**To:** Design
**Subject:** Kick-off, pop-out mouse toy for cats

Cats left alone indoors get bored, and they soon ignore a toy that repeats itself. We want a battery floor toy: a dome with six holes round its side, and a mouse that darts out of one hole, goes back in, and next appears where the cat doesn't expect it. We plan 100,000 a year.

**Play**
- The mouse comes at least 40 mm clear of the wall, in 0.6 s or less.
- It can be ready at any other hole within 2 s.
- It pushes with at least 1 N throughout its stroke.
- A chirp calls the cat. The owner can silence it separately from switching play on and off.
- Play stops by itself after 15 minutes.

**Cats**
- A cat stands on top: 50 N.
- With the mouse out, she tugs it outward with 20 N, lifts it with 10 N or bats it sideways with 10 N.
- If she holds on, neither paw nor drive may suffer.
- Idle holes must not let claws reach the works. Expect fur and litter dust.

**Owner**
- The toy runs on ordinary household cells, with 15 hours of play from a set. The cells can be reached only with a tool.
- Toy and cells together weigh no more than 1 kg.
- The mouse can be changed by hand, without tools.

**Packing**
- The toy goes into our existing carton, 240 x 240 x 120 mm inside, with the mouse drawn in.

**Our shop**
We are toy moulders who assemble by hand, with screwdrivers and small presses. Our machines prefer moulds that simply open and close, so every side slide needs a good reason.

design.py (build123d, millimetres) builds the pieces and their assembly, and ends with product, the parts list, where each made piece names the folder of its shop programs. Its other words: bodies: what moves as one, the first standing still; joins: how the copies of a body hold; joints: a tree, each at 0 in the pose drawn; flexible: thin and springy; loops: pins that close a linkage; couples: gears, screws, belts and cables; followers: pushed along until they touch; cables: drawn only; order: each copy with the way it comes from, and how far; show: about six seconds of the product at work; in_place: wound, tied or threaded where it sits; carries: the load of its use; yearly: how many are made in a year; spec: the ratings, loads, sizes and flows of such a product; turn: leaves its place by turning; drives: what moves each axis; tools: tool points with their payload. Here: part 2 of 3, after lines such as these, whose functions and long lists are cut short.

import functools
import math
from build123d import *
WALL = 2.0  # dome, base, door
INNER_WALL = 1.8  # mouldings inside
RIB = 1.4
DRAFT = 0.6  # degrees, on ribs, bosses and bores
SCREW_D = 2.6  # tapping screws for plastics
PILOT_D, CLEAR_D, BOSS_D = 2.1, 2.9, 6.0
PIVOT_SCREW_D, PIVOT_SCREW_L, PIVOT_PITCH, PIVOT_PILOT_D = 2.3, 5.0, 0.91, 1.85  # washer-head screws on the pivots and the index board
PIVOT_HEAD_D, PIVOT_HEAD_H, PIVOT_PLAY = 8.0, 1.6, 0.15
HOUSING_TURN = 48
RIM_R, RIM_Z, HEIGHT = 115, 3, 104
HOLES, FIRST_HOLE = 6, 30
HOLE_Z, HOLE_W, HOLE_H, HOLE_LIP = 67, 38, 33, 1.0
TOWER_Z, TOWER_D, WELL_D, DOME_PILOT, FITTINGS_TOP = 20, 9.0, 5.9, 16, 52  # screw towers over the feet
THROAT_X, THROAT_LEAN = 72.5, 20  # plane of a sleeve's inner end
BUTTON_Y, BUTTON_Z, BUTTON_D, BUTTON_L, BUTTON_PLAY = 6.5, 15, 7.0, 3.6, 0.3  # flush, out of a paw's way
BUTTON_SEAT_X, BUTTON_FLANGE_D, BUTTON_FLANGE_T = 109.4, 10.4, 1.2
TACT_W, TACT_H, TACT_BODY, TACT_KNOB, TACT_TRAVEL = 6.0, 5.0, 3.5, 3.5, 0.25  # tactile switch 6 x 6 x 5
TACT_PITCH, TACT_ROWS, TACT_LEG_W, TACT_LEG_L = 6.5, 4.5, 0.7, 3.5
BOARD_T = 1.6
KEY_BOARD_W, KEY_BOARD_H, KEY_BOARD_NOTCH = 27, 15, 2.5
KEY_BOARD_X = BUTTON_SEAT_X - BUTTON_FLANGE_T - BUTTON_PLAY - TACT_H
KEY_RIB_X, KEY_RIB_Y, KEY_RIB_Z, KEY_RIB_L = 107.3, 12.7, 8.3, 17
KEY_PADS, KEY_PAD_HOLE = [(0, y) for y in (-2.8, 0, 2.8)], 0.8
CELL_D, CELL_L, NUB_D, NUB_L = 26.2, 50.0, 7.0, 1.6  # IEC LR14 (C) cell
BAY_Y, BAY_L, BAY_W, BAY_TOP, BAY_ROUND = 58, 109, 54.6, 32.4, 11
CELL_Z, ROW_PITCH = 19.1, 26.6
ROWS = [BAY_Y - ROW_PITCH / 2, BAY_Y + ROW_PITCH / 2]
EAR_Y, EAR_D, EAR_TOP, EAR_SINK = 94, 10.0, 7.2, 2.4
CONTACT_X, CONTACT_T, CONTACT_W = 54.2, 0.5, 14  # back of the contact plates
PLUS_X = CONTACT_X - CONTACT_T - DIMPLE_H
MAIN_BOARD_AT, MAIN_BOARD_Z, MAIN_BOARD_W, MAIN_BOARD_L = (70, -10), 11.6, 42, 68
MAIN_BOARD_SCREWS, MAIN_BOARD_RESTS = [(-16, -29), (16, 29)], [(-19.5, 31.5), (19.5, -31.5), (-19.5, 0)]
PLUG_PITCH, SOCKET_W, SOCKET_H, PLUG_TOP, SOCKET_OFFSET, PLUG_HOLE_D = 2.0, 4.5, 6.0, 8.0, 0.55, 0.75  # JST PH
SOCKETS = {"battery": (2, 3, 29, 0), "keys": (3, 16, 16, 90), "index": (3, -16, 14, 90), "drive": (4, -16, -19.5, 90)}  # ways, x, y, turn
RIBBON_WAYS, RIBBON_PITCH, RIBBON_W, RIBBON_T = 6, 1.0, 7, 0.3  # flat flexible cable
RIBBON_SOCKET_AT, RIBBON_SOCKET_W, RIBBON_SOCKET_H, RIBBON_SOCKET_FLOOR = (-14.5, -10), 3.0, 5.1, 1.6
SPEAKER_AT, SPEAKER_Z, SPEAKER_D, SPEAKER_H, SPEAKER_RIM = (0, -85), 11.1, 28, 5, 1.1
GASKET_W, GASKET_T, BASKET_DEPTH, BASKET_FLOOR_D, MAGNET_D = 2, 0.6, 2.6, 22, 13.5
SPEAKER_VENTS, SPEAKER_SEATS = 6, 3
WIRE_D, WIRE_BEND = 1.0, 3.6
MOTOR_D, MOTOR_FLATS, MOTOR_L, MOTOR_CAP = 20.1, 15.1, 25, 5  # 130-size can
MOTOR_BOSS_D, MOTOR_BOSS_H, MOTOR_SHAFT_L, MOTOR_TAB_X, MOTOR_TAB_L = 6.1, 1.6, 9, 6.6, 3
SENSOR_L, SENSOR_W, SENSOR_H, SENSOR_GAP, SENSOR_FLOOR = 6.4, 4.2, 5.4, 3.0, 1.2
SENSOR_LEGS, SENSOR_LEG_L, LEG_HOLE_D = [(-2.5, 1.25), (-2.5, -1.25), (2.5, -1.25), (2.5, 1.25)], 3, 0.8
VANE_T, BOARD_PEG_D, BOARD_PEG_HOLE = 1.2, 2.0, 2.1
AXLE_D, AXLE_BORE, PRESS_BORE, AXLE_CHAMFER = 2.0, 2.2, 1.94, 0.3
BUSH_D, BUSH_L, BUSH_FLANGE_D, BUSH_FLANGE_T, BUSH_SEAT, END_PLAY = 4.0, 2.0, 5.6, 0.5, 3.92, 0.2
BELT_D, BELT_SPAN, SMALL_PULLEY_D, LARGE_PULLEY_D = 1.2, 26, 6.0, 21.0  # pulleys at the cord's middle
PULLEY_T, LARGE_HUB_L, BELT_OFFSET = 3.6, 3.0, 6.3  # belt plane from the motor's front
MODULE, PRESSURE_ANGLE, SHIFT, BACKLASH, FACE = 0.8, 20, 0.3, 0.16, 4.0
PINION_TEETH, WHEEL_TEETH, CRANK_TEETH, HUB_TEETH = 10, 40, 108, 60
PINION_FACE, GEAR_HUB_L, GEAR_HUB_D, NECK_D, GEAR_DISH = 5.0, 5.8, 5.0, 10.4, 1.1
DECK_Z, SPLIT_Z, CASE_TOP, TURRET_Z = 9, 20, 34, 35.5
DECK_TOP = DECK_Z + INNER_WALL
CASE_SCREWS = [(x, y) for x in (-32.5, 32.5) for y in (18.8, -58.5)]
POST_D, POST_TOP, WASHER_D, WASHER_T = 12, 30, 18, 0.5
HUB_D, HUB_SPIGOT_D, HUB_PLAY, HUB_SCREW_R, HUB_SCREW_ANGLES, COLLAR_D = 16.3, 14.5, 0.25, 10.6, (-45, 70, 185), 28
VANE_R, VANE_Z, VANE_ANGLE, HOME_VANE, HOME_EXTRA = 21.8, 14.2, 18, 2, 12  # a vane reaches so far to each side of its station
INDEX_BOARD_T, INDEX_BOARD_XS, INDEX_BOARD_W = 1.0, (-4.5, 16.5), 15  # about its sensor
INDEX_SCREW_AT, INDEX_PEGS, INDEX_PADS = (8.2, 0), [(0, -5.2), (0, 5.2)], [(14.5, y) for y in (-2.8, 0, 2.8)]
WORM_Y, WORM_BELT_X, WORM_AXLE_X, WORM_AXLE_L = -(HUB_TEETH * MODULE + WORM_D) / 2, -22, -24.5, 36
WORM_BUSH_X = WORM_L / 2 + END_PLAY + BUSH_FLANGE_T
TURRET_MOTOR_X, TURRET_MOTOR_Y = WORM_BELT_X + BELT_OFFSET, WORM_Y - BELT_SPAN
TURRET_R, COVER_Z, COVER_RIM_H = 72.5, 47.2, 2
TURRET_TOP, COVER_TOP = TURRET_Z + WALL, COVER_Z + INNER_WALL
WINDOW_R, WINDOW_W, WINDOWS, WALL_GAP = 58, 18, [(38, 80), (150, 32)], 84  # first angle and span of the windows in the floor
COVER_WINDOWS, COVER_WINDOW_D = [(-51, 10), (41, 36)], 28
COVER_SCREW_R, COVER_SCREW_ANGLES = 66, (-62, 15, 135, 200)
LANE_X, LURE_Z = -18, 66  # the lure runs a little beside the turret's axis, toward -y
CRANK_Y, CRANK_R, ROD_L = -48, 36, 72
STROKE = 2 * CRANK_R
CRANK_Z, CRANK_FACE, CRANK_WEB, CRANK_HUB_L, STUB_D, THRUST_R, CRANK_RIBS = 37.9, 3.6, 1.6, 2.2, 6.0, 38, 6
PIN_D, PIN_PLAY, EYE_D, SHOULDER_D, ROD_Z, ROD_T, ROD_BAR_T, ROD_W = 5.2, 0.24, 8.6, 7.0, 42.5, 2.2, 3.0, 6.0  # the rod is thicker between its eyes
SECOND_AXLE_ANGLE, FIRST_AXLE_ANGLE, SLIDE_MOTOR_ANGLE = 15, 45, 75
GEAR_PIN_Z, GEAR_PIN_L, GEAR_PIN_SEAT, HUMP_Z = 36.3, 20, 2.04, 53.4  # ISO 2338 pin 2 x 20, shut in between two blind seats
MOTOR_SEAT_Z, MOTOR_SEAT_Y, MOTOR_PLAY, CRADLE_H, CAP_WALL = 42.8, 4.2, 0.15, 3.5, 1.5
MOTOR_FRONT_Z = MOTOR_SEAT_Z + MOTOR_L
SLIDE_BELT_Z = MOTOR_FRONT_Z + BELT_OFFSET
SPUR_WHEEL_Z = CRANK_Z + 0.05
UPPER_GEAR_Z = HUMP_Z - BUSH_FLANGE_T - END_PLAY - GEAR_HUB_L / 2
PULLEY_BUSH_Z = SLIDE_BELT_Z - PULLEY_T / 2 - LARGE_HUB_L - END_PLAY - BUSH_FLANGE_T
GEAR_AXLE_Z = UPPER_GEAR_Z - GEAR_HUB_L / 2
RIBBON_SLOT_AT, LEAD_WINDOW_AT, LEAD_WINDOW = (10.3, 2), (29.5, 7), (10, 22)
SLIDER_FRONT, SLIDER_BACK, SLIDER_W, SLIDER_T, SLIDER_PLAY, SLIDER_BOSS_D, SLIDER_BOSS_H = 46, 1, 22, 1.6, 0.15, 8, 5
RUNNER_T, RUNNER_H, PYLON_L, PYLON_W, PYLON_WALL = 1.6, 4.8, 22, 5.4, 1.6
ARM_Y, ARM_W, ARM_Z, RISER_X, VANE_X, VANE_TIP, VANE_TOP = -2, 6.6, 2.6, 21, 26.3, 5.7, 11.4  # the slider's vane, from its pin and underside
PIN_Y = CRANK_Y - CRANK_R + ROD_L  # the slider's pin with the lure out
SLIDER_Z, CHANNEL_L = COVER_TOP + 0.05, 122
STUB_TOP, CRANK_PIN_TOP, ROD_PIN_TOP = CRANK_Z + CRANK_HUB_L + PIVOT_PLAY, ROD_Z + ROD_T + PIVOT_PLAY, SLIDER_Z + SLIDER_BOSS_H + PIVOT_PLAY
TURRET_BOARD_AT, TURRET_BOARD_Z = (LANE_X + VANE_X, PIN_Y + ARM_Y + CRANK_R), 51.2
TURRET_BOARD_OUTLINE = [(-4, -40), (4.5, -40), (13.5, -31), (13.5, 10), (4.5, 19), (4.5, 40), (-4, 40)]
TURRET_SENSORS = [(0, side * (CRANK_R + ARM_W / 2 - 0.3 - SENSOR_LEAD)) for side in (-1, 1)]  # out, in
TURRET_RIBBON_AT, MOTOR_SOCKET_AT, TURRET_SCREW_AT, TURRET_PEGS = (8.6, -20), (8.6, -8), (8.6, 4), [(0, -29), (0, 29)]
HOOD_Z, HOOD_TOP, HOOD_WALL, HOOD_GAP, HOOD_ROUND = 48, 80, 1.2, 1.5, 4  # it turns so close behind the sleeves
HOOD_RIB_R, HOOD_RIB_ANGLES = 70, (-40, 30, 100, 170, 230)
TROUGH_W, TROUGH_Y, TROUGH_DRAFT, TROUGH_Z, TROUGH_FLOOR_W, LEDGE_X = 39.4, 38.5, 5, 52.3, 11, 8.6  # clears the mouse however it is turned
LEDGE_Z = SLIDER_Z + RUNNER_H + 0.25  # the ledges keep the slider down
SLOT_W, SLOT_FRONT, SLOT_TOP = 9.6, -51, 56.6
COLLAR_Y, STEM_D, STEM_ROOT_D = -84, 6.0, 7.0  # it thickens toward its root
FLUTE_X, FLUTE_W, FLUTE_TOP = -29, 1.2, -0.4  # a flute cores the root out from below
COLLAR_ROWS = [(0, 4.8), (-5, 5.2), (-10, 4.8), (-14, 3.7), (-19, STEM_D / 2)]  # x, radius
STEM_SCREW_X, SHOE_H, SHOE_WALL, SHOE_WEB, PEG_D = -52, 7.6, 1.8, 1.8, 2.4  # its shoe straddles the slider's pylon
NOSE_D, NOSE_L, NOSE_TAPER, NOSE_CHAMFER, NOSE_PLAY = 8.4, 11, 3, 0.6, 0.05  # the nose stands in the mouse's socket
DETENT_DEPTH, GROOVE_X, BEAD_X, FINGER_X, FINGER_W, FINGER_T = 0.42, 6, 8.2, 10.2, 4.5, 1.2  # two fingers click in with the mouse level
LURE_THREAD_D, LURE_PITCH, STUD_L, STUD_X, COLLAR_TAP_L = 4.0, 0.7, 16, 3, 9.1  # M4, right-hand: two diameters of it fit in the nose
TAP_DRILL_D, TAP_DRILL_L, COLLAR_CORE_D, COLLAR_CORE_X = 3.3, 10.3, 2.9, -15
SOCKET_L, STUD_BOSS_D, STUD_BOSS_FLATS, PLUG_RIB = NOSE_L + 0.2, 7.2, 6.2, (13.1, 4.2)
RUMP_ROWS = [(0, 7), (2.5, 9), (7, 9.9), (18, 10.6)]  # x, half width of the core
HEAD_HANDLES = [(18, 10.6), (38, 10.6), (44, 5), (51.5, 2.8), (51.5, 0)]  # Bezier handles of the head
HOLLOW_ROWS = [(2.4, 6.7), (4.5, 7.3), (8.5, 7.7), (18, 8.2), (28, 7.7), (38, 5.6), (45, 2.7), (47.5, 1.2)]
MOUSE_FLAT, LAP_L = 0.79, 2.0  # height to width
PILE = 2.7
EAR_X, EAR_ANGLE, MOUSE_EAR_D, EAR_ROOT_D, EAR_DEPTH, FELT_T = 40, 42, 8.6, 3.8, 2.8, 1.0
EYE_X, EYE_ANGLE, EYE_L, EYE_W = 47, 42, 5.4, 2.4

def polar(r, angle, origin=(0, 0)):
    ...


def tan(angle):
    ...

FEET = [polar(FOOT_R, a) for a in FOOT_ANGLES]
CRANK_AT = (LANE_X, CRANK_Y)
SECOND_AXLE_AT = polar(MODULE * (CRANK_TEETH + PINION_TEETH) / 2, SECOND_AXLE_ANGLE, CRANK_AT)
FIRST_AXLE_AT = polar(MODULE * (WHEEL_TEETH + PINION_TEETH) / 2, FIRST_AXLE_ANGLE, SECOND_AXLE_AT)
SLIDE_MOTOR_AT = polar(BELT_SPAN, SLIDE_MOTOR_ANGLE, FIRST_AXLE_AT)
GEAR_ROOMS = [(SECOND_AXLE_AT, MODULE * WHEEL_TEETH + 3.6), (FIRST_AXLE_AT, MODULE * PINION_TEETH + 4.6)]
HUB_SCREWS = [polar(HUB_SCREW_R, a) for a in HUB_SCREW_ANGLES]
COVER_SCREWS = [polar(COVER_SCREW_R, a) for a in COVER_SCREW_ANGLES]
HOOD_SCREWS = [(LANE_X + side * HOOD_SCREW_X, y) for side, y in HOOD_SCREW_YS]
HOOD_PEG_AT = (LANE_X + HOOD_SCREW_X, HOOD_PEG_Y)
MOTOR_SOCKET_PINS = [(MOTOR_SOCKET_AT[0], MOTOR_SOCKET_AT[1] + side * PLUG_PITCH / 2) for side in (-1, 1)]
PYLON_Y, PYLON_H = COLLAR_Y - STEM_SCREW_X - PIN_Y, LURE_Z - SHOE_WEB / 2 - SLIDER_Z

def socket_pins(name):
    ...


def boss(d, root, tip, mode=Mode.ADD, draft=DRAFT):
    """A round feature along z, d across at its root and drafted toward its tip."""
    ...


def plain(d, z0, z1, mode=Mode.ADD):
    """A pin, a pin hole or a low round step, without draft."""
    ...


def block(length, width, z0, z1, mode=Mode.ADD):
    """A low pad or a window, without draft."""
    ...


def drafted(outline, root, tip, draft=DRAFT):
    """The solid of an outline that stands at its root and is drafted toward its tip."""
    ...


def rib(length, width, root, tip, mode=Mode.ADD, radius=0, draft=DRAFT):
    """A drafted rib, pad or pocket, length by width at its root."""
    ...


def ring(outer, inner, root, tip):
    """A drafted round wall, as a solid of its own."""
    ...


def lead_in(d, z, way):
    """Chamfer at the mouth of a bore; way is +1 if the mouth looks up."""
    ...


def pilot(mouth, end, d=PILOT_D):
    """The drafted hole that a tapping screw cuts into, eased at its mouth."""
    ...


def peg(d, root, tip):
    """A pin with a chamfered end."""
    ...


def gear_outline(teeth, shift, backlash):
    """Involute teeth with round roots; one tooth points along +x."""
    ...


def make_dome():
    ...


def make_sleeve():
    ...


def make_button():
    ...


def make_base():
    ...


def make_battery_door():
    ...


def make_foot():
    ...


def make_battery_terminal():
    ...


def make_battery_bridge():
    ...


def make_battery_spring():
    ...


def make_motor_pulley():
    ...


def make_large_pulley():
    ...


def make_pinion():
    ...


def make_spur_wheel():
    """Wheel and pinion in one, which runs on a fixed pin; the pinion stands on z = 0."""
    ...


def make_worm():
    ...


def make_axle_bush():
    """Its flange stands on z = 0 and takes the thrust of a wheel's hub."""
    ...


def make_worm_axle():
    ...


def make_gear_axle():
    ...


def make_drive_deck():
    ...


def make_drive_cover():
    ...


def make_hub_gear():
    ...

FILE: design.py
# ================================================================ turret
def make_turret():
    gap = math.degrees(math.atan2(CRANK_Y, LANE_X))  # the wall is open where the crank wheel passes
    with BuildPart() as wall:
        add(ring(2 * TURRET_R, 2 * (TURRET_R - 1.6), TURRET_TOP, COVER_Z))
        with BuildSketch() as sector:
            Polygon((0, 0), polar(2 * TURRET_R, gap - WALL_GAP / 2), polar(2 * TURRET_R, gap + WALL_GAP / 2), align=None)
        add(drafted(sector.sketch, COVER_Z, TURRET_TOP), mode=Mode.SUBTRACT)
    with BuildPart() as turret:
        with BuildSketch(Plane.XY.offset(TURRET_Z)):
            Circle(TURRET_R)
            with Locations(CRANK_AT):
                Circle(THRUST_R + 1.5)
            for start, span in WINDOWS:
                SlotArc(Edge.make_circle(WINDOW_R, start_angle=start, end_angle=start + span), WINDOW_W, mode=Mode.SUBTRACT)
            with Locations(RIBBON_SLOT_AT):
                SlotOverall(RIBBON_W + 2, 2, rotation=90, mode=Mode.SUBTRACT)
            Circle(HUB_SPIGOT_D / 2 + 0.05, mode=Mode.SUBTRACT)
        extrude(amount=WALL)
        add(wall.part)
        with Locations(*HUB_SCREWS):
            plain(CLEAR_D, TURRET_Z, TURRET_TOP, Mode.SUBTRACT)
        with Locations(*COVER_SCREWS):
            boss(BOSS_D, TURRET_TOP, COVER_Z)
            pilot(COVER_Z, TURRET_TOP)
        with Locations(CRANK_AT):
            add(ring(2 * THRUST_R + RIB, 2 * THRUST_R - RIB, TURRET_TOP, CRANK_Z - 0.05))  # keeps the wheel level, under its rim
            plain(STUB_D + 3, TURRET_TOP, CRANK_Z)
            peg(STUB_D, CRANK_Z, STUB_TOP)
            pilot(STUB_TOP, TURRET_Z, PIVOT_PILOT_D)
        with Locations(SECOND_AXLE_AT):
            plain(GEAR_HUB_D, TURRET_TOP, CRANK_Z)
            plain(GEAR_PIN_SEAT, GEAR_PIN_Z, CRANK_Z, Mode.SUBTRACT)
        with Locations(SLIDE_MOTOR_AT):  # the motor's end cap stands on four steps, between six ribs
            with GridLocations(MOTOR_FLATS - 2, 2 * MOTOR_SEAT_Y, 2, 2):
                rib(5.5, RIB, TURRET_TOP, MOTOR_SEAT_Z)
            with GridLocations(MOTOR_FLATS + 1.2, 2 * MOTOR_SEAT_Y, 2, 2):
                rib(2, RIB - 0.2, MOTOR_SEAT_Z, MOTOR_SEAT_Z + CRADLE_H)
            with GridLocations(0, MOTOR_D + 1.6, 1, 2):
                rib(RIB, 2.5, TURRET_TOP, MOTOR_SEAT_Z + CRADLE_H)
    return turret.part


def can_outline(grow):
    with BuildSketch() as outline:
        Circle(MOTOR_D / 2 + grow)
        Rectangle(2 * MOTOR_D, MOTOR_FLATS + 2 * grow, mode=Mode.INTERSECT)
    return outline.sketch


def motor_cap(grow):
    """The room in the cover that takes the slide motor's can, grown by a wall."""
    mouth = MOTOR_PLAY + (MOTOR_FRONT_Z - COVER_Z) * tan(DRAFT)
    return Location(SLIDE_MOTOR_AT, 90) * drafted(can_outline(mouth + grow), COVER_Z, MOTOR_FRONT_Z + grow)


def make_turret_cover():
    rim, pin_top = COVER_TOP + COVER_RIM_H, GEAR_PIN_Z + GEAR_PIN_L + END_PLAY
    with BuildPart() as cover:
        boss(2 * TURRET_R, COVER_Z, rim, draft=1.5)
        boss(2 * (TURRET_R - RIB), rim, COVER_TOP, Mode.SUBTRACT, 1.5)
        # Channel for the slider, open at both ends, with the hood's posts and a slot for the rod's pin
        with Locations((LANE_X, 0)):
            with GridLocations(SLIDER_W + 2 * SLIDER_PLAY + RIB, 0, 2, 1):
                block(RIB, CHANNEL_L, COVER_TOP, rim)
        with Locations(*HOOD_SCREWS):
            boss(BOSS_D - 0.4, COVER_TOP, LEDGE_Z)
            pilot(LEDGE_Z, COVER_Z)
        with Locations(HOOD_PEG_AT):
            boss(PEG_D + 1.6, COVER_TOP, LEDGE_Z)
            peg(PEG_D, LEDGE_Z, LEDGE_Z + HOOD_WALL)
        with BuildSketch(Plane.XY.offset(COVER_Z)):
            with Locations((LANE_X, PIN_Y + CRANK_R)):
                SlotCenterToCenter(STROKE + 0.4, SHOULDER_D + 1, rotation=90)
            with Locations(LEAD_WINDOW_AT):
                RectangleRounded(*LEAD_WINDOW, 3)
            with Locations(*COVER_WINDOWS):
                Circle(COVER_WINDOW_D / 2)
            with Locations(*COVER_SCREWS):
                Circle(CLEAR_D / 2)
        extrude(amount=INNER_WALL, mode=Mode.SUBTRACT)
        with Locations(TURRET_BOARD_AT):
            with Locations(*TURRET_PEGS):
                boss(BOARD_PEG_D + 2, COVER_TOP, TURRET_BOARD_Z)
                peg(BOARD_PEG_D, TURRET_BOARD_Z, TURRET_BOARD_Z + BOARD_T + 0.5)
            with Locations(TURRET_SCREW_AT):
                boss(BOSS_D - 0.4, COVER_TOP, TURRET_BOARD_Z)
                boss(BOSS_D - 0.4, COVER_Z, COVER_Z - 4.2)
                pilot(TURRET_BOARD_Z, COVER_Z - 3)
        # A collar sets the cover on one of the turret's posts, and a fork clocks it on the far one
        with Locations(COVER_SCREWS[1]):
            add(ring(BOSS_D + 2.4, BOSS_D - 0.12, COVER_Z, COVER_Z - 1.5))
        with Locations(Location(COVER_SCREWS[3], COVER_SCREW_ANGLES[3])):
            with GridLocations(0, BOSS_D + 1.1, 1, 2):
                block(5, 1.2, COVER_Z, COVER_Z - 1.5)
        # Hump over the upper gears, with a socket for the pin and a tower for the axle's bushes
        for at, d in GEAR_ROOMS:
            with Locations(at):
                boss(d + 2 * CAP_WALL, COVER_TOP, HUMP_Z + CAP_WALL)
        for at, d in GEAR_ROOMS:
            with Locations(at):
                boss(d, COVER_Z, HUMP_Z, Mode.SUBTRACT)
        with Locations(SECOND_AXLE_AT):
            boss(GEAR_HUB_D, HUMP_Z + CAP_WALL, pin_top + 1.2)
            plain(GEAR_PIN_SEAT, HUMP_Z, pin_top, Mode.SUBTRACT)
            boss(GEAR_PIN_SEAT + 1.2, HUMP_Z, HUMP_Z + 0.9, Mode.SUBTRACT, 40)
        with Locations(FIRST_AXLE_AT):
            boss(BUSH_D + 3.6, HUMP_Z + CAP_WALL, PULLEY_BUSH_Z)
            boss(BUSH_D - 0.6, PULLEY_BUSH_Z, HUMP_Z, Mode.SUBTRACT)
            plain(BUSH_SEAT, HUMP_Z, HUMP_Z + BUSH_L + 0.3, Mode.SUBTRACT)
            plain(BUSH_SEAT, PULLEY_BUSH_Z - BUSH_L - 0.3, PULLEY_BUSH_Z, Mode.SUBTRACT)
        # A cap keeps the motor in its cradle; the pulley passes through it, and the belt goes on from above
        add(motor_cap(CAP_WALL))
        add(motor_cap(0), mode=Mode.SUBTRACT)
        with Locations(Location(SLIDE_MOTOR_AT, 90)):
            add(drafted(can_outline(1.1), COVER_Z, COVER_Z + 0.9, 45), mode=Mode.SUBTRACT)
            plain(SMALL_PULLEY_D + 2.6, MOTOR_FRONT_Z, MOTOR_FRONT_Z + CAP_WALL, Mode.SUBTRACT)
    return cover.part


def make_crank_wheel():
    rim = MODULE * CRANK_TEETH / 2 - 3.4
    pin_top = CRANK_PIN_TOP - CRANK_Z
    with BuildPart() as wheel:
        extrude(gear_outline(CRANK_TEETH, -SHIFT, BACKLASH), CRANK_FACE)
        boss(2 * rim, CRANK_FACE, CRANK_WEB, Mode.SUBTRACT)
        with PolarLocations(rim / 2 + 3, CRANK_RIBS):
            block(rim - 5, RIB, CRANK_WEB, CRANK_FACE - 0.4)
        boss(PIVOT_HEAD_D + 4.2, CRANK_WEB, CRANK_FACE)
        boss(PIVOT_HEAD_D + 1, CRANK_FACE, CRANK_HUB_L, Mode.SUBTRACT)
        plain(STUB_D + PIN_PLAY, 0, CRANK_FACE, Mode.SUBTRACT)
        with Locations((CRANK_R, 0)):
            plain(EYE_D, CRANK_WEB, ROD_Z - CRANK_Z)
            peg(PIN_D, CRANK_FACE, pin_top)
            pilot(pin_top, 0, PIVOT_PILOT_D)
    return wheel.part


def make_connecting_rod():
    shoulder, pin_top = SLIDER_Z - PIVOT_PLAY - ROD_Z, ROD_PIN_TOP - ROD_Z
    with BuildPart() as rod:
        with BuildSketch():
            with Locations((ROD_L / 2, 0)):
                Rectangle(ROD_L, ROD_W)
            with Locations((0, 0), (ROD_L, 0)):
                Circle(EYE_D / 2)
            Circle((PIN_D + PIN_PLAY) / 2, mode=Mode.SUBTRACT)
        extrude(amount=ROD_T)
        bar_start = EYE_D / 2 + 0.2  # clear of the head of the crank pin's screw
        with Locations(((bar_start + ROD_L) / 2, 0)):  # keeps the rod from buckling when a cat tugs
            block(ROD_L - bar_start, ROD_W, 0, ROD_BAR_T)
        with Locations((ROD_L, 0)):
            boss(SHOULDER_D, ROD_T, shoulder)  # keeps the rod off the cover, whichever way up the toy lies
            boss(PIN_D + 0.06, shoulder, pin_top)
            chamfer(rod.edges().sort_by(Axis.Z)[-1], 0.3)
            pilot(pin_top, pin_top - PIVOT_SCREW_L - 1, PIVOT_PILOT_D)
            boss(PILOT_D, 0, pin_top - PIVOT_SCREW_L - 1 - INNER_WALL, Mode.SUBTRACT)
    return rod.part


def vane_room():
    """What lies between the two flanks of the slider's vane, on which the mould's halves shut."""
    with BuildPart() as room:
        with Locations((0, ARM_Y)):
            rib(4 * VANE_X, ARM_W, 0, VANE_TOP + 1, draft=3)
    return room.part


def make_slider():
    w, t, lean, flare = SLIDER_W / 2, RIB / 2, 0.1, 2 * (PYLON_H - SLIDER_T) * tan(DRAFT)
    hollow_l = (PYLON_L - PYLON_W) / 2 - PYLON_WALL
    with BuildPart() as vane:  # it reaches under the hood's wall, and hangs into the sensors' slots
        with BuildSketch(Plane.XZ):
            Polygon((w - 1, ARM_Z), (RISER_X + t, ARM_Z), (RISER_X + t + lean, VANE_TOP - RIB), (VANE_X - VANE_T / 2 - lean, VANE_TOP - RIB),
                    (VANE_X - VANE_T / 2, VANE_TIP), (VANE_X + VANE_T / 2, VANE_TIP), (VANE_X + VANE_T / 2 - lean, VANE_TOP),
                    (RISER_X - t + lean, VANE_TOP), (RISER_X - t, ARM_Z + RIB), (w - 1, ARM_Z + RIB), align=None)
        extrude(amount=2 * ARM_W, both=True)
        add(vane_room(), mode=Mode.INTERSECT)
    with BuildPart() as slider:
        with BuildSketch():
            with Locations((0, (SLIDER_BACK - SLIDER_FRONT) / 2)):
                RectangleRounded(SLIDER_W, SLIDER_FRONT + SLIDER_BACK, 0.6)
        extrude(amount=ARM_Z)
        extrude(slider.faces().sort_by(Axis.Z)[-1], RUNNER_H - ARM_Z, taper=1)
        rib(SLIDER_W - 2 * RUNNER_T, 3 * SLIDER_FRONT, RUNNER_H, SLIDER_T, Mode.SUBTRACT)
        add(vane.part)
        boss(SLIDER_BOSS_D, 0, SLIDER_BOSS_H)
        with Locations((0, (PYLON_Y + PYLON_L / 2) / 2 - 0.5)):
            rib(PYLON_WALL, -PYLON_Y - PYLON_L / 2, SLIDER_T, SLIDER_BOSS_H - 0.3)
        with Locations((0, PYLON_Y)):
            rib(PYLON_W + flare, PYLON_L + flare, SLIDER_T, PYLON_H, radius=1)
            with GridLocations(0, PYLON_W + hollow_l, 1, 2):
                rib(PYLON_W + flare - 2 * PYLON_WALL, hollow_l, 0, PYLON_H - PYLON_WALL, Mode.SUBTRACT)
            pilot(PYLON_H, PYLON_H - 9)
            boss(PILOT_D, 0, PYLON_H - 9 - PYLON_WALL, Mode.SUBTRACT)
        boss(PIN_D + PIN_PLAY + 0.04, 0, SLIDER_BOSS_H, Mode.SUBTRACT)
    return slider.part


def hood_body(inset):
    """The hood's solid, inset from its skin; its side leans as the sleeves' inner ends do."""
    foot = THROAT_X - HOOD_GAP + (HOLE_Z - HOOD_Z) * tan(THROAT_LEAN) - inset * math.hypot(1, tan(THROAT_LEAN))
    with BuildPart() as body:
        boss(2 * foot, HOOD_Z, HOOD_TOP - inset, draft=THROAT_LEAN)
        fillet(body.edges().sort_by(Axis.Z)[-1], HOOD_ROUND - inset)
    return body.part


def trough(grow):
    """The lure's lane, open at the top and the front, grown by a wall."""
    ledge, corner = LEDGE_Z + HOOD_WALL - grow, grow * tan(22.5)
    side = [(TROUGH_FLOOR_W / 2 + corner, TROUGH_Z - grow), (LEDGE_X + corner, ledge), (TROUGH_W, ledge), (TROUGH_W, HOOD_TOP)]
    with BuildSketch() as outline:
        with Locations((LANE_X, TROUGH_Y - TURRET_R)):
            SlotCenterToCenter(2 * TURRET_R, TROUGH_W + 2 * grow, rotation=90)
    with BuildPart() as lane:
        with BuildSketch(Plane.XZ):
            with Locations((LANE_X, 0)):
                Polygon(*side, *[(-x, z) for x, z in side[::-1]], align=None)
        extrude(amount=RIM_R, both=True)
        add(drafted(outline.sketch, HOOD_TOP, HOOD_Z, TROUGH_DRAFT), mode=Mode.INTERSECT)
    return lane.part


def hood_slot():
    """The way of the slider's pylon through the lane's floor, and of its pivot through the lane's end."""
    back = TROUGH_Y + TROUGH_W / 2 + 4
    with BuildPart() as slot:
        with Locations((LANE_X, (SLOT_FRONT + back) / 2)):
            rib(SLOT_W, back - SLOT_FRONT, HOOD_Z, SLOT_TOP, radius=3, draft=3)
    return slot.part


def make_hood():
    """It turns with the turret, and keeps paws and litter off the works."""
    seat = COVER_TOP + COVER_RIM_H + 0.1
    with BuildPart() as ribs:  # they stand over the cover's rim, and centre the hood on it
        with Locations(*[Location(polar(HOOD_RIB_R + 5, a), a) for a in HOOD_RIB_ANGLES]):
            rib(10, RIB, HOLE_Z + 2, HOOD_Z)
        boss(2 * TURRET_R + 1.2, HOOD_Z, seat, Mode.SUBTRACT, 10)
        add(hood_body(HOOD_WALL / 2), mode=Mode.INTERSECT)
    with BuildPart() as hollow:
        add(hood_body(HOOD_WALL))
        add(trough(HOOD_WALL), mode=Mode.SUBTRACT)
    with BuildPart() as hood:
        add(hood_body(0))
        add(trough(0), mode=Mode.SUBTRACT)
        add(hollow.part, mode=Mode.SUBTRACT)
        add(hood_slot(), mode=Mode.SUBTRACT)
        add(ribs.part)
        with Locations(*HOOD_SCREWS):
            plain(CLEAR_D, LEDGE_Z, LEDGE_Z + HOOD_WALL, Mode.SUBTRACT)
        with Locations(HOOD_PEG_AT):
            plain(PEG_D + 0.1, LEDGE_Z, LEDGE_Z + HOOD_WALL, Mode.SUBTRACT)
    return hood.part


# ================================================================ stem and mouse
def along_x(x):
    return Location((x, 0, 0), (0, 90, 0))


def detents(start, end, depth):
    """Two vee ridges that lie so deep in the flanks of the stem's nose."""
    with BuildPart() as ridges:
        with Locations(*[Rot(turn, 0, 0) * Location((0, NOSE_D / 2), -NOSE_TAPER) for turn in (0, 180)]):
            with Locations(Location(((start + end) / 2, math.sqrt(0.5) - depth, 0), (45, 0, 0))):
                Box(end - start, 1, 1)
    return ridges.part


def make_stem(tapped=True):
    seat_l, seat_w, tip = PYLON_L + 0.1, PYLON_W + 0.1, NOSE_D / 2 - NOSE_L * tan(NOSE_TAPER)
    root = STEM_SCREW_X + seat_l / 2 + SHOE_WALL
    with BuildPart() as stem:
        with BuildSketch():
            with BuildLine():
                Spline(*COLLAR_ROWS, tangents=[(-1, 0.15), (-1, 0)])
                Polyline(COLLAR_ROWS[-1], (root, STEM_ROOT_D / 2), (root, 0), (NOSE_L, 0), (NOSE_L, tip - NOSE_CHAMFER),
                         (NOSE_L - NOSE_CHAMFER, tip + NOSE_CHAMFER * tan(NOSE_TAPER)), (0, NOSE_D / 2), COLLAR_ROWS[0])
            make_face()
        revolve(axis=Axis.X)
        add(detents(GROOVE_X, NOSE_L + 1, DETENT_DEPTH), mode=Mode.SUBTRACT)
        for way in (-1, 1):  # the shoe: its cheeks carry the bending, and its web is screwed down
            with Locations((STEM_SCREW_X + 0.3, 0)):
                rib(seat_l + 2 * SHOE_WALL + 0.6, seat_w + 2 * SHOE_WALL, 0, way * SHOE_H / 2, radius=2)
        with BuildSketch(Plane.XZ):
            Polygon((root - 0.4, FLUTE_TOP), (FLUTE_X, FLUTE_TOP - 1.2), (FLUTE_X + 8, -SHOE_H / 2), (root - 0.6, -SHOE_H / 2), align=None)
        extrude(amount=FLUTE_W / 2, both=True, mode=Mode.SUBTRACT)
        with Locations((STEM_SCREW_X, 0)):
            for way in (-1, 1):
                rib(seat_l + 0.2, seat_w + 0.2, way * SHOE_H / 2, way * SHOE_WEB / 2, Mode.SUBTRACT, 0.8, 2)
            plain(CLEAR_D, -SHOE_WEB, SHOE_WEB, Mode.SUBTRACT)
        with Locations(along_x(NOSE_L)):
            boss(TAP_DRILL_D, 0, -TAP_DRILL_L, Mode.SUBTRACT)
            boss(COLLAR_CORE_D, 0, COLLAR_CORE_X - NOSE_L, Mode.SUBTRACT)
            lead_in(LURE_THREAD_D, 0, 1)
            if tapped:
                plain(LURE_THREAD_D, 0, -COLLAR_TAP_L, Mode.SUBTRACT)
    return stem.part


def core_curves():
    """The core's outline from above: rump and head, which meet at its widest."""
    rump = Edge.make_spline([Vector(*p) for p in RUMP_ROWS], [Vector(0.6, 0.8), Vector(1, 0.04)])
    return rump, Edge.make_bezier(*HEAD_HANDLES)


def coat_point(curve, t):
    return curve @ t + (curve % t).rotate(Axis.Z, 90) * PILE


def flattened(section, turn=360):
    """A section turned about x from the mouse's belly, and pressed to its oval."""
    with BuildPart() as body:
        revolve(Rot(-90, 0, 0) * section, Axis.X, turn)
        scale(by=(1, 1, MOUSE_FLAT), about=(0, 0, 0))
    return body.part


def core_section(part):
    """The wall of the rump (0) or the head (1), with half of the lap joint."""
    curve, (x, outer) = core_curves()[part], RUMP_ROWS[-1]
    rows = [p for p in HOLLOW_ROWS if (p[0] >= x if part else p[0] <= x)]
    inner = dict(HOLLOW_ROWS)[x]
    middle = (outer + inner) / 2
    with BuildSketch() as section:
        with BuildLine():
            add(curve)
            if part:
                rows[0] = (x + LAP_L + 0.2, inner)
                Polyline((x, outer), (x, middle + 0.03), (rows[0][0], middle + 0.03), rows[0])
                Spline(*rows, tangents=[(1, -0.02), (0.7, -0.7)])
                Polyline(rows[-1], (rows[-1][0], 0), HEAD_HANDLES[-1])
            else:
                Polyline((x, outer), (x, middle - 0.03), (x + LAP_L, middle - 0.03), (x + LAP_L, inner + 0.04), rows[-1])
                Spline(*rows, tangents=[(0.93, 0.37), (1, 0.04)])
                Polyline(rows[0], (rows[0][0], 0), (0, 0), RUMP_ROWS[0])
        make_face()
    return section.sketch


def nose_room(grow=0):
    """The mouse's socket, grown by a wall."""
    with BuildPart() as room:
        with Locations(along_x(0)):
            boss(NOSE_D + 2 * (NOSE_PLAY + grow), 0, SOCKET_L, draft=NOSE_TAPER)
    return room.part


def make_mouse_plug():
    """Its socket shrouds the stud; two fingers in the socket's wall hold the mouse level, and keep it from unscrewing."""
    wall, stud_end = HOLLOW_ROWS[0][0], STUD_X + STUD_L
    with BuildPart() as fingers:
        add(nose_room(FINGER_T))
        add(nose_room(), mode=Mode.SUBTRACT)
        add(detents(BEAD_X, SOCKET_L, DETENT_DEPTH))
        with Locations(along_x(0)):
            rib(FINGER_W, 2 * NOSE_D, wall - 0.1, FINGER_X, Mode.INTERSECT)
    with BuildPart() as stud_boss:
        with Locations(along_x(0)):
            boss(STUD_BOSS_D, SOCKET_L, stud_end + 1.5)
            rib(2 * STUD_BOSS_D, STUD_BOSS_FLATS, SOCKET_L, stud_end + 1.5, Mode.INTERSECT)
    with BuildPart() as plug:
        add(flattened(core_section(0)))
        with Locations(along_x(0)):
            rib(*PLUG_RIB, wall - 0.1, SOCKET_L + 3)
        add(nose_room(), mode=Mode.SUBTRACT)
        add([fingers.part, stud_boss.part])
        with Locations(along_x(0)):
            plain(LURE_THREAD_D, STUD_X, stud_end, Mode.SUBTRACT)  # moulded over the stud
    return plug.part


def make_mouse_core():
    return flattened(core_section(1))


def make_mouse_coat():
    """One flank of the plush, which is glued round the core; the seam runs along the back and the belly."""
    rump, head = core_curves()
    skin = [coat_point(rump, k / 8) for k in range(8)] + [coat_point(head, t) for t in (0, 0.15, 0.3, 0.45, 0.6, 0.72, 0.82, 0.9, 0.95, 0.98, 1)]
    skin[-1] = Vector(HEAD_HANDLES[-1][0] + PILE, 0)
    with BuildSketch() as section:
        with BuildLine():
            add([rump, head])
            Spline(*skin)
            Line(skin[-1], HEAD_HANDLES[-1])
            Line(skin[0], RUMP_ROWS[0])
        make_face()
        with Locations((RUMP_ROWS[0][0] + 0.1, 0)):
            Rectangle(100, 100, align=(Align.MIN, Align.CENTER), mode=Mode.INTERSECT)
    return flattened(section.sketch, 180)


def on_coat(x, angle, sink):
    """A place on the plush at x, angle from the top; z stands square to it and x points to the nose."""
    head = core_curves()[1]
    t = min((k / 200 for k in range(200)), key=lambda t: abs(coat_point(head, t).X - x))
    point, way, (up, side) = coat_point(head, t), head % t, polar(1, angle)
    along = Vector(way.X, way.Y * side, way.Y * up * MOUSE_FLAT)
    normal = along.cross(Vector(0, up, -side * MOUSE_FLAT)).normalized()
    return Plane(Vector(point.X, point.Y * side, point.Y * up * MOUSE_FLAT) - normal * sink, along, normal).location


def make_mouse_ear():
    slope = (MOUSE_EAR_D - EAR_ROOT_D) / 2 / EAR_DEPTH
    inset = FELT_T * math.hypot(1, slope)
    with BuildPart() as ear:
        with BuildSketch(Plane.XZ):
            Polygon((0, 0), (EAR_ROOT_D / 2, 0), (MOUSE_EAR_D / 2, EAR_DEPTH), (MOUSE_EAR_D / 2 - inset, EAR_DEPTH), (EAR_ROOT_D / 2 + FELT_T * slope - inset, FELT_T), (0, FELT_T), align=None)
        revolve(axis=Axis.Z)
    return ear.part


def make_mouse_eye():
    with BuildPart() as eye:
        with BuildSketch():
            SlotOverall(EYE_L, EYE_W)
        extrude(amount=FELT_T)
    return eye.part


# ================================================================ boards
def make_main_board():
    with BuildPart() as board:
        with BuildSketch():
            Rectangle(MAIN_BOARD_W, MAIN_BOARD_L)
            with Locations(*MAIN_BOARD_SCREWS):
                Circle(CLEAR_D / 2, mode=Mode.SUBTRACT)
            with Locations(*[p for name in SOCKETS for p in socket_pins(name)]):
                Circle(PLUG_HOLE_D / 2, mode=Mode.SUBTRACT)
        extrude(amount=BOARD_T)
    return board.part


def key_board_outline():
    w, h, shoulder = KEY_BOARD_W / 2, KEY_BOARD_H / 2, KEY_RIB_Y - 0.85
    side = [(w, -h), (w, h - KEY_BOARD_NOTCH), (shoulder, h - KEY_BOARD_NOTCH), (shoulder, h)]
    return side + [(-x, y) for x, y in side[::-1]]


def make_key_board():
    with BuildPart() as board:
        with BuildSketch():
            Polygon(*key_board_outline(), align=None)
            with GridLocations(2 * BUTTON_Y, 0, 2, 1):
                with GridLocations(TACT_ROWS, TACT_PITCH, 2, 2):
                    Circle(0.55, mode=Mode.SUBTRACT)
            with Locations(*KEY_PADS):
                Circle(KEY_PAD_HOLE / 2, mode=Mode.SUBTRACT)
        extrude(amount=BOARD_T)
    return board.part


def index_board_outline():
    (left, right), half = INDEX_BOARD_XS, INDEX_BOARD_W / 2
    return [(left, -half), (right, -half), (right, half), (left, half)]

def sensor_board(outline, thickness, sensors, pegs, screw, pins, pin_d):
    with BuildPart() as board:
        with BuildSketch():
            Polygon(*outline, align=None)
            with Locations(*sensors):
                with Locations(*SENSOR_LEGS):
                    Circle(LEG_HOLE_D / 2, mode=Mode.SUBTRACT)
            for places, d in ((pegs, BOARD_PEG_HOLE), ([screw], CLEAR_D), (pins, pin_d)):
                with Locations(*places):
                    Circle(d / 2, mode=Mode.SUBTRACT)
        extrude(amount=thickness)
    return board.part


def make_index_board():
    return sensor_board(index_board_outline(), INDEX_BOARD_T, [(0, 0)], INDEX_PEGS, INDEX_SCREW_AT, INDEX_PADS, KEY_PAD_HOLE)


def make_turret_board():
    return sensor_board(TURRET_BOARD_OUTLINE, BOARD_T, TURRET_SENSORS, TURRET_PEGS, TURRET_SCREW_AT, MOTOR_SOCKET_PINS, PLUG_HOLE_D)


# ================================================================ bought parts
def make_screw(length):
    """Pan-head tapping screw with a cross recess."""
    with BuildPart() as screw:
        plain(4.9, 0, 2.16)
        fillet(screw.edges().sort_by(Axis.Z)[-1], 0.85)
        plain(SCREW_D, 0, 2.08 - length)
        boss(SCREW_D, 2.08 - length, -length, draft=26.5)
        with PolarLocations(0, 2, angular_range=180):
            block(2.6, 0.6, 1.0, 2.16, Mode.SUBTRACT)
    return screw.part


def make_pivot_screw():
    with BuildPart() as screw:
        plain(4.2, 0, PIVOT_HEAD_H)
        fillet(screw.edges().sort_by(Axis.Z)[-1], 0.7)
        plain(PIVOT_HEAD_D, 0, 0.5)
        peg(PIVOT_SCREW_D, 0, -PIVOT_SCREW_L)
        with PolarLocations(0, 2, angular_range=180):
            block(2.3, 0.5, 0.5, PIVOT_HEAD_H, Mode.SUBTRACT)
    return screw.part


def make_lure_stud():
    with BuildPart() as stud:
        plain(LURE_THREAD_D, 0, -STUD_L)
    return stud.part


def make_cell():
    with BuildPart() as cell:
        plain(CELL_D, 0, CELL_L - NUB_L)
        fillet(cell.edges().filter_by(GeomType.CIRCLE), 0.8)
        peg(NUB_D, CELL_L - NUB_L, CELL_L)
    return cell.part


def make_motor():
    with BuildPart() as motor:
        extrude(can_outline(0), MOTOR_CAP - MOTOR_L)
        fillet(motor.faces().sort_by(Axis.Z)[-1].edges(), 0.9)
        extrude(Pos(0, 0, MOTOR_CAP - MOTOR_L) * can_outline(-0.5), -MOTOR_CAP)
        plain(MOTOR_BOSS_D, 0, MOTOR_BOSS_H)
        plain(MOTOR_BOSS_D, -MOTOR_L, -MOTOR_L - 1.5)
        plain(AXLE_D + 0.04, -2.6, MOTOR_BOSS_H, Mode.SUBTRACT)
        with GridLocations(2 * MOTOR_TAB_X, 0, 2, 1):
            block(0.4, 2, -MOTOR_L, -MOTOR_L - MOTOR_TAB_L)
    return motor.part


def make_motor_shaft():
    with BuildPart() as shaft:
        peg(AXLE_D, -2.5, MOTOR_SHAFT_L)
    return shaft.part


def make_capacitor():
    """Ceramic disc whose leads reach across a motor's tabs; they lie on z = 0."""
    with BuildPart() as capacitor:
        plain(4.5, -0.25, 2.0)
        fillet(capacitor.edges().filter_by(GeomType.CIRCLE), 0.9)
        with Locations((0, 0, 0.25)):
            Box(2 * MOTOR_TAB_X + 1, 0.5, 0.5)
    return capacitor.part


def make_belt():
    small, large = SMALL_PULLEY_D / 2, LARGE_PULLEY_D / 2
    angle = 90 + math.degrees(math.asin((large - small) / BELT_SPAN))
    far = (BELT_SPAN, 0)
    with BuildPart() as belt:
        with BuildLine() as middle:
            Line(polar(small, angle), polar(large, angle, far))
            ThreePointArc(polar(large, angle, far), polar(large, 0, far), polar(large, -angle, far))
            Line(polar(large, -angle, far), polar(small, -angle))
            ThreePointArc(polar(small, -angle), (-small, 0), polar(small, angle))
        with BuildSketch(Plane(origin=polar(small, angle), z_dir=polar(1, angle - 90))):
            Circle(BELT_D / 2)
        sweep(path=middle.wire())
    return belt.part


def make_thrust_washer():
    with BuildPart() as washer:
        plain(WASHER_D, 0, WASHER_T)
        plain(POST_D + 0.3, 0, WASHER_T, Mode.SUBTRACT)
    return washer.part


def make_gear_pin():
    with BuildPart() as pin:
        plain(AXLE_D, 0, GEAR_PIN_L)
        chamfer(pin.edges().filter_by(GeomType.CIRCLE), 0.2)
    return pin.part


def make_sensor():
    with BuildPart() as sensor:
        block(SENSOR_L, SENSOR_W, 0, SENSOR_H)
        block(SENSOR_GAP, SENSOR_W, SENSOR_FLOOR, SENSOR_H, Mode.SUBTRACT)
        with Locations(*SENSOR_LEGS):
            block(0.25, 0.45, -SENSOR_LEG_L, 0)
    return sensor.part


def make_ribbon_socket():
    """Upright socket for a flat cable, with staggered solder tails."""
    with BuildPart() as socket:
        block(RIBBON_W + 1, RIBBON_SOCKET_W, 0, RIBBON_SOCKET_H)
        block(RIBBON_W + 0.1, RIBBON_T + 0.2, RIBBON_SOCKET_FLOOR, RIBBON_SOCKET_H, Mode.SUBTRACT)
        with Locations(*[((k - (RIBBON_WAYS - 1) / 2) * RIBBON_PITCH, -(-1) ** k * RIBBON_SOCKET_W / 2) for k in range(RIBBON_WAYS)]):
            block(0.3, 1.8, 0, 0.25)
    return socket.part


def make_tact_switch():
    side, pin = TACT_W / 2, TACT_PITCH / 2
    with BuildPart() as body:
        block(TACT_W, TACT_W, 0, TACT_BODY - 0.4)
        block(TACT_W - 0.3, TACT_W - 0.3, TACT_BODY - 0.4, TACT_BODY)  # the steel cover and its pegs
        with GridLocations(4.56, 4.56, 2, 2):
            plain(0.84, TACT_BODY, TACT_BODY + 0.2)
        plain(TACT_KNOB + 0.2, TACT_BODY - 1.3, TACT_H, Mode.SUBTRACT)
        with BuildSketch(Plane.XZ.offset(-TACT_ROWS / 2), Plane.XZ.offset(TACT_ROWS / 2)):  # kinked legs
            Polygon((pin - 0.15, 1), (pin - 0.15, 0), (pin - 0.05, -1), (pin - 0.15, -2), (pin - 0.1, -TACT_LEG_L), (pin + 0.1, -TACT_LEG_L),
                    (pin + 0.15, -2), (pin + 0.25, -1), (pin + 0.15, 0), (pin + 0.15, 1.3), (side - 0.3, 1.3), (side - 0.3, 1), align=None)
            mirror(about=Plane.YZ)
        extrude(amount=TACT_LEG_W / 2, both=True)
    return body.part


def make_tact_plunger():
    with BuildPart() as plunger:
        plain(TACT_KNOB, TACT_BODY - 0.8, TACT_H)
        chamfer(plunger.edges().sort_by(Axis.Z)[-1], 0.15)
    return plunger.part


def make_socket(ways):
    span = (ways - 1) * PLUG_PITCH
    with BuildPart() as socket:
        with Locations((0, -SOCKET_OFFSET)):
            block(span + 3.9, SOCKET_W, 0, SOCKET_H)
            block(span + 2.8, SOCKET_W - 1.1, 1.5, SOCKET_H, Mode.SUBTRACT)
        with Locations((0, SOCKET_W / 2 - SOCKET_OFFSET)):
            block(span - 0.9, 1.4, 1.5, SOCKET_H, Mode.SUBTRACT)  # keyway
        with GridLocations(PLUG_PITCH, 0, ways, 1):
            block(0.5, 0.5, -3.4, 0)
    return socket.part


def make_plug(ways):
    span = (ways - 1) * PLUG_PITCH
    with BuildPart() as plug:
        with Locations((0, -SOCKET_OFFSET)):
            block(span + 2.8, SOCKET_W - 1.1, 1.5, PLUG_TOP)
            block(span + 3.8, SOCKET_W - 1.1, PLUG_TOP - 0.8, PLUG_TOP)
        with Locations((0, SOCKET_W / 2 - SOCKET_OFFSET - 0.4)):
            block(span - 1, 0.8, 2, PLUG_TOP)  # key
    return plug.part


def make_speaker_basket():
    rim, seat, floor = SPEAKER_D / 2, SPEAKER_D / 2 - GASKET_W - 0.8, BASKET_FLOOR_D / 2
    with BuildPart() as basket:
        with BuildSketch(Plane.XZ):
            Polygon((0, -BASKET_DEPTH - 0.5), (floor + 0.4, -BASKET_DEPTH - 0.5), (seat + 0.5, -SPEAKER_RIM), (rim, -SPEAKER_RIM),
                    (rim, -GASKET_T), (seat, -GASKET_T), (floor, -BASKET_DEPTH), (0, -BASKET_DEPTH), align=None)
        revolve(axis=Axis.Z)
        with PolarLocations((MAGNET_D + BASKET_FLOOR_D) / 4, SPEAKER_VENTS):
            plain(2.2, -SPEAKER_H, 0, Mode.SUBTRACT)
        plain(MAGNET_D, -SPEAKER_H, -BASKET_DEPTH)
        fillet(basket.edges().group_by(Axis.Z)[0], 0.5)
    return basket.part


def make_speaker_cone():
    edge, dome, roll, low, film = SPEAKER_D / 2 - GASKET_W - 0.02, 4.86, 1.96, 0.6 - BASKET_DEPTH, 0.25
    with BuildPart() as cone:
        with BuildSketch(Plane.XZ):
            with BuildLine():
                for up in (0, film):
                    z = up - GASKET_T
                    Line((edge, z), (edge - 0.78, z))
                    SagittaArc((edge - 0.78 - roll, z), (edge - 0.78, z), 0.2)
                    Line((edge - 0.78 - roll, z), (dome, low + up))
                    ThreePointArc((dome, low + up), (dome / 2, low + up + 0.92), (0, low + up + 1.2))
                Line((edge, -GASKET_T), (edge, film - GASKET_T))
                Line((0, low + 1.2), (0, low + 1.2 + film))
            make_face()
        revolve(axis=Axis.Z)
    return cone.part


def make_speaker_gasket():
    with BuildPart() as gasket:
        plain(SPEAKER_D, -GASKET_T, 0)
        plain(SPEAKER_D - 2 * GASKET_W, -GASKET_T, 0, Mode.SUBTRACT)
    return gasket.part


def make_speaker_pads():
    top = -BASKET_DEPTH - 0.5
    with BuildPart() as pads:
        with Locations((0, -(BASKET_FLOOR_D + MAGNET_D) / 4)):
            block(5.13, 3.65, top - 0.6, top)
            with GridLocations(2.7, 0, 2, 1):
                plain(2.16, top - 0.8, top - 0.6)
    return pads.part


# ================================================================ assembly
HOUSING = Rot(0, 0, HOUSING_TURN)
FLIP = Rot(180, 0, 0)
LURE = Location((LANE_X, COLLAR_Y, LURE_Z), (0, 0, -90))
MAIN_BOARD = HOUSING * Pos(*MAIN_BOARD_AT, MAIN_BOARD_Z)
INDEX_BOARD, TURRET_BOARD = HOUSING * Pos(VANE_R, 0, DECK_TOP), Pos(*TURRET_BOARD_AT, TURRET_BOARD_Z)
SENSORS = [INDEX_BOARD * Pos(0, 0, INDEX_BOARD_T), *(TURRET_BOARD * Pos(*at, BOARD_T) for at in TURRET_SENSORS)]
RIBBON_SOCKETS = [MAIN_BOARD * Pos(*RIBBON_SOCKET_AT, BOARD_T), TURRET_BOARD * Location((*TURRET_RIBBON_AT, BOARD_T), (0, 0, 90))]
MOTOR_SOCKET = TURRET_BOARD * Location((*MOTOR_SOCKET_AT, BOARD_T), (0, 0, 90))
SPUR_TURN = SECOND_AXLE_ANGLE + 180
PINION_TURN = FIRST_AXLE_ANGLE + 180 - (SPUR_TURN + 180 / WHEEL_TEETH - FIRST_AXLE_ANGLE) * WHEEL_TEETH / PINION_TEETH  # a tooth in a gap


def facing(x, y, z, way):
    """A place in the housing whose y is upright, and whose z runs along the housing's x for way = +1."""
    return HOUSING * Plane((x, y, z), (0, way, 0), (way, 0, 0)).location


def on_board(name):
    _, x, y, turn = SOCKETS[name]
    return MAIN_BOARD * Location((x, y, BOARD_T), (0, 0, turn))


MOTORS = [facing(TURRET_MOTOR_X, TURRET_MOTOR_Y, SPLIT_Z, -1), Location((*SLIDE_MOTOR_AT, MOTOR_FRONT_Z), (0, 0, 90))]
BUSHES = [*(facing(-way * WORM_BUSH_X, WORM_Y, SPLIT_Z, way) for way in (1, -1)), Pos(*FIRST_AXLE_AT, HUMP_Z) * FLIP, Pos(*FIRST_AXLE_AT, PULLEY_BUSH_Z)]
KEY_BOARD = facing(KEY_BOARD_X - BOARD_T, 0, BUTTON_Z, 1)
KEYS = [KEY_BOARD * Location((side * BUTTON_Y, 0, BOARD_T), (0, 0, 90)) for side in (-1, 1)]
SPEAKER_PLACE = HOUSING * Location((*SPEAKER_AT, SPEAKER_Z), (0, 0, 90))

if __name__ == "__main__":
    sleeve, button, foot, cell = make_sleeve(), make_button(), make_foot(), make_cell()
    terminal, spring, belt = make_battery_terminal(), make_battery_spring(), make_belt()
    motor, shaft, capacitor, motor_pulley, large_pulley = make_motor(), make_motor_shaft(), make_capacitor(), make_motor_pulley(), make_large_pulley()
    sensor, ribbon_socket, tact, plunger = make_sensor(), make_ribbon_socket(), make_tact_switch(), make_tact_plunger()
    bush, coat, ear, eye = make_axle_bush(), make_mouse_coat(), make_mouse_ear(), make_mouse_eye()
    screw, long_screw, pivot_screw = make_screw(8), make_screw(10), make_pivot_screw()
    assembly = Compound(children=[
        HOUSING * make_base(),  # Base-1
        HOUSING * make_dome(),  # Dome-1
        *[HOUSING * Rot(0, 0, FIRST_HOLE + k * 360 / HOLES) * sleeve for k in range(HOLES)],  # Sleeve
        *[HOUSING * Pos(*at) * foot for at in FEET],  # Foot
        *[HOUSING * Pos(*at, TOWER_Z - WALL) * FLIP * screw for at in FEET],  # Dome screw
        HOUSING * make_battery_door(),  # Battery door-1
        HOUSING * Pos(0, EAR_Y, RIM_Z + EAR_SINK) * FLIP * screw,  # Door screw-1
        *[facing(CONTACT_X, y, CELL_Z, -1) * terminal for y in ROWS],  # Battery terminal
        facing(-CONTACT_X, BAY_Y, CELL_Z, 1) * make_battery_bridge(),  # Battery bridge-1
        *[facing(way * (CONTACT_T - CONTACT_X), y, CELL_Z, way) * spring for y, way in zip(ROWS, (1, -1))],  # Battery spring
        *[facing(way * (PLUS_X - k * CELL_L), y, CELL_Z, way) * cell for y, way in zip(ROWS, (1, -1)) for k in (1, 2)],  # Cell
        *[facing(BUTTON_SEAT_X, side * BUTTON_Y, BUTTON_Z, 1) * button for side in (-1, 1)],  # Button
        KEY_BOARD * make_key_board(),  # Key board-1
        *[place * tact for place in KEYS],  # Tact switch
        *[place * plunger for place in KEYS],  # Tact plunger
        MAIN_BOARD * make_main_board(),  # Main board-1
        *[MAIN_BOARD * Pos(*at, BOARD_T) * screw for at in MAIN_BOARD_SCREWS],  # Board screw
        on_board("battery") * make_socket(2),  # Battery socket-1
        on_board("battery") * make_plug(2),  # Battery plug-1
        on_board("keys") * make_socket(3),  # Key socket-1
        on_board("keys") * make_plug(3),  # Key plug-1
        on_board("index") * make_socket(3),  # Index socket-1
        on_board("index") * make_plug(3),  # Index plug-1
        on_board("drive") * make_socket(4),  # Drive socket-1
        on_board("drive") * make_plug(4),  # Drive plug-1
        MOTOR_SOCKET * make_socket(2),  # Motor socket-1
        MOTOR_SOCKET * make_plug(2),  # Motor plug-1
        *[place * ribbon_socket for place in RIBBON_SOCKETS],  # Ribbon socket
        SPEAKER_PLACE * make_speaker_basket(),  # Speaker basket-1
        SPEAKER_PLACE * make_speaker_cone(),  # Speaker cone-1
        SPEAKER_PLACE * make_speaker_gasket(),  # Speaker gasket-1
        SPEAKER_PLACE * make_speaker_pads(),  # Speaker pads-1
        HOUSING * make_drive_deck(),  # Drive deck-1
        HOUSING * make_drive_cover(),  # Drive cover-1
        *[HOUSING * Pos(*at, SPLIT_Z + WALL) * long_screw for at in CASE_SCREWS],  # Case screw
        *[place * motor for place in MOTORS],  # Motor
        *[place * shaft for place in MOTORS],  # Motor shaft
        *[place * Pos(0, 0, -MOTOR_L - MOTOR_TAB_L) * FLIP * capacitor for place in MOTORS],  # Capacitor
        *[place * Pos(0, 0, BELT_OFFSET) * FLIP * motor_pulley for place in MOTORS],  # Motor pulley
        facing(WORM_BELT_X, TURRET_MOTOR_Y, SPLIT_Z, 1) * belt,  # Belt-1
        Location((*SLIDE_MOTOR_AT, SLIDE_BELT_Z), (0, 0, SLIDE_MOTOR_ANGLE + 180)) * belt,  # Belt-2
        facing(WORM_BELT_X, WORM_Y, SPLIT_Z, 1) * large_pulley,  # Large pulley-1
        Pos(*FIRST_AXLE_AT, SLIDE_BELT_Z) * FLIP * large_pulley,  # Large pulley-2
        facing(WORM_AXLE_X, WORM_Y, SPLIT_Z, 1) * make_worm_axle(),  # Worm axle-1
        facing(0, WORM_Y, SPLIT_Z, 1) * make_worm(),  # Worm-1
        *[place * bush for place in BUSHES],  # Axle bush
        Pos(0, 0, DECK_TOP) * make_thrust_washer(),  # Thrust washer-1
        make_hub_gear(),  # Hub gear-1
        INDEX_BOARD * make_index_board(),  # Index board-1
        TURRET_BOARD * make_turret_board(),  # Turret board-1
        *[place * sensor for place in SENSORS],  # Sensor
        INDEX_BOARD * Pos(*INDEX_SCREW_AT, INDEX_BOARD_T) * pivot_screw,  # Index screw-1
        TURRET_BOARD * Pos(*TURRET_SCREW_AT, BOARD_T) * screw,  # Turret board screw-1
        make_turret(),  # Turret-1
        *[Pos(*at, TURRET_TOP) * screw for at in HUB_SCREWS],  # Hub screw
        make_turret_cover(),  # Turret cover-1
        *[Pos(*at, COVER_TOP) * screw for at in COVER_SCREWS],  # Cover screw
        Pos(*FIRST_AXLE_AT, GEAR_AXLE_Z) * make_gear_axle(),  # Gear axle-1
        Location((*FIRST_AXLE_AT, UPPER_GEAR_Z), (0, 0, PINION_TURN)) * FLIP * make_pinion(),  # Pinion-1
        Pos(*SECOND_AXLE_AT, GEAR_PIN_Z) * make_gear_pin(),  # Gear pin-1
        Location((*SECOND_AXLE_AT, SPUR_WHEEL_Z), (0, 0, SPUR_TURN)) * make_spur_wheel(),  # Spur wheel-1
        Location((*CRANK_AT, CRANK_Z), (0, 0, -90)) * make_crank_wheel(),  # Crank wheel-1
        Location((LANE_X, CRANK_Y - CRANK_R, ROD_Z), (0, 0, 90)) * make_connecting_rod(),  # Connecting rod-1
        Pos(*CRANK_AT, STUB_TOP) * pivot_screw,  # Pivot screw-1
        Pos(LANE_X, CRANK_Y - CRANK_R, CRANK_PIN_TOP) * pivot_screw,  # Pivot screw-2
        Pos(LANE_X, PIN_Y, ROD_PIN_TOP) * pivot_screw,  # Pivot screw-3
        Pos(LANE_X, PIN_Y, SLIDER_Z) * make_slider(),  # Slider-1
        make_hood(),  # Hood-1
        *[Pos(*at, LEDGE_Z + HOOD_WALL) * screw for at in HOOD_SCREWS],  # Hood screw
        LURE * make_stem(),  # Stem-1
        LURE * Pos(STEM_SCREW_X, 0, SHOE_WEB / 2) * long_screw,  # Stem screw-1
        LURE * along_x(STUD_X + STUD_L) * make_lure_stud(),  # Lure stud-1
        LURE * make_mouse_plug(),  # Mouse plug-1
        LURE * make_mouse_core(),  # Mouse core-1
        *[LURE * turn * coat for turn in (Location(), FLIP)],  # Mouse coat
        *[LURE * on_coat(EAR_X, side * EAR_ANGLE, 0.3) * ear for side in (1, -1)],  # Mouse ear
        *[LURE * on_coat(EYE_X, side * EYE_ANGLE, 0.3) * eye for side in (1, -1)],  # Mouse eye
    ])


# ================================================================ leads
def run(body, frame, *corners):
    """Points and headings of a lead on one body, with its corners rounded."""
    points = [(frame * Pos(*c)).position for c in corners]
    ways = [(b - a).normalized() for a, b in zip(points, points[1:])]
    marks = [(points[0], ways[0])]
    for corner, before, after in zip(points[1:], ways, ways[1:]):
        reach = WIRE_BEND * tan(before.get_angle(after) / 2)
        marks += [(corner - before * reach, before), (corner + after * reach, after)]
    marks.append((points[-1], ways[-1]))
    return [[body, [round(v, 2) for v in p], [round(v, 3) for v in w]] for p, w in marks]


def from_plug(name, pin, high, *corners):
    """A lead that rises from a plug on the main board to that height, and goes on in the housing."""
    x, y = (a + b for a, b in zip(socket_pins(name)[pin], MAIN_BOARD_AT))
    return run("frame", HOUSING, (x, y, MAIN_BOARD_Z + BOARD_T + PLUG_TOP), (x, y, high), *corners)
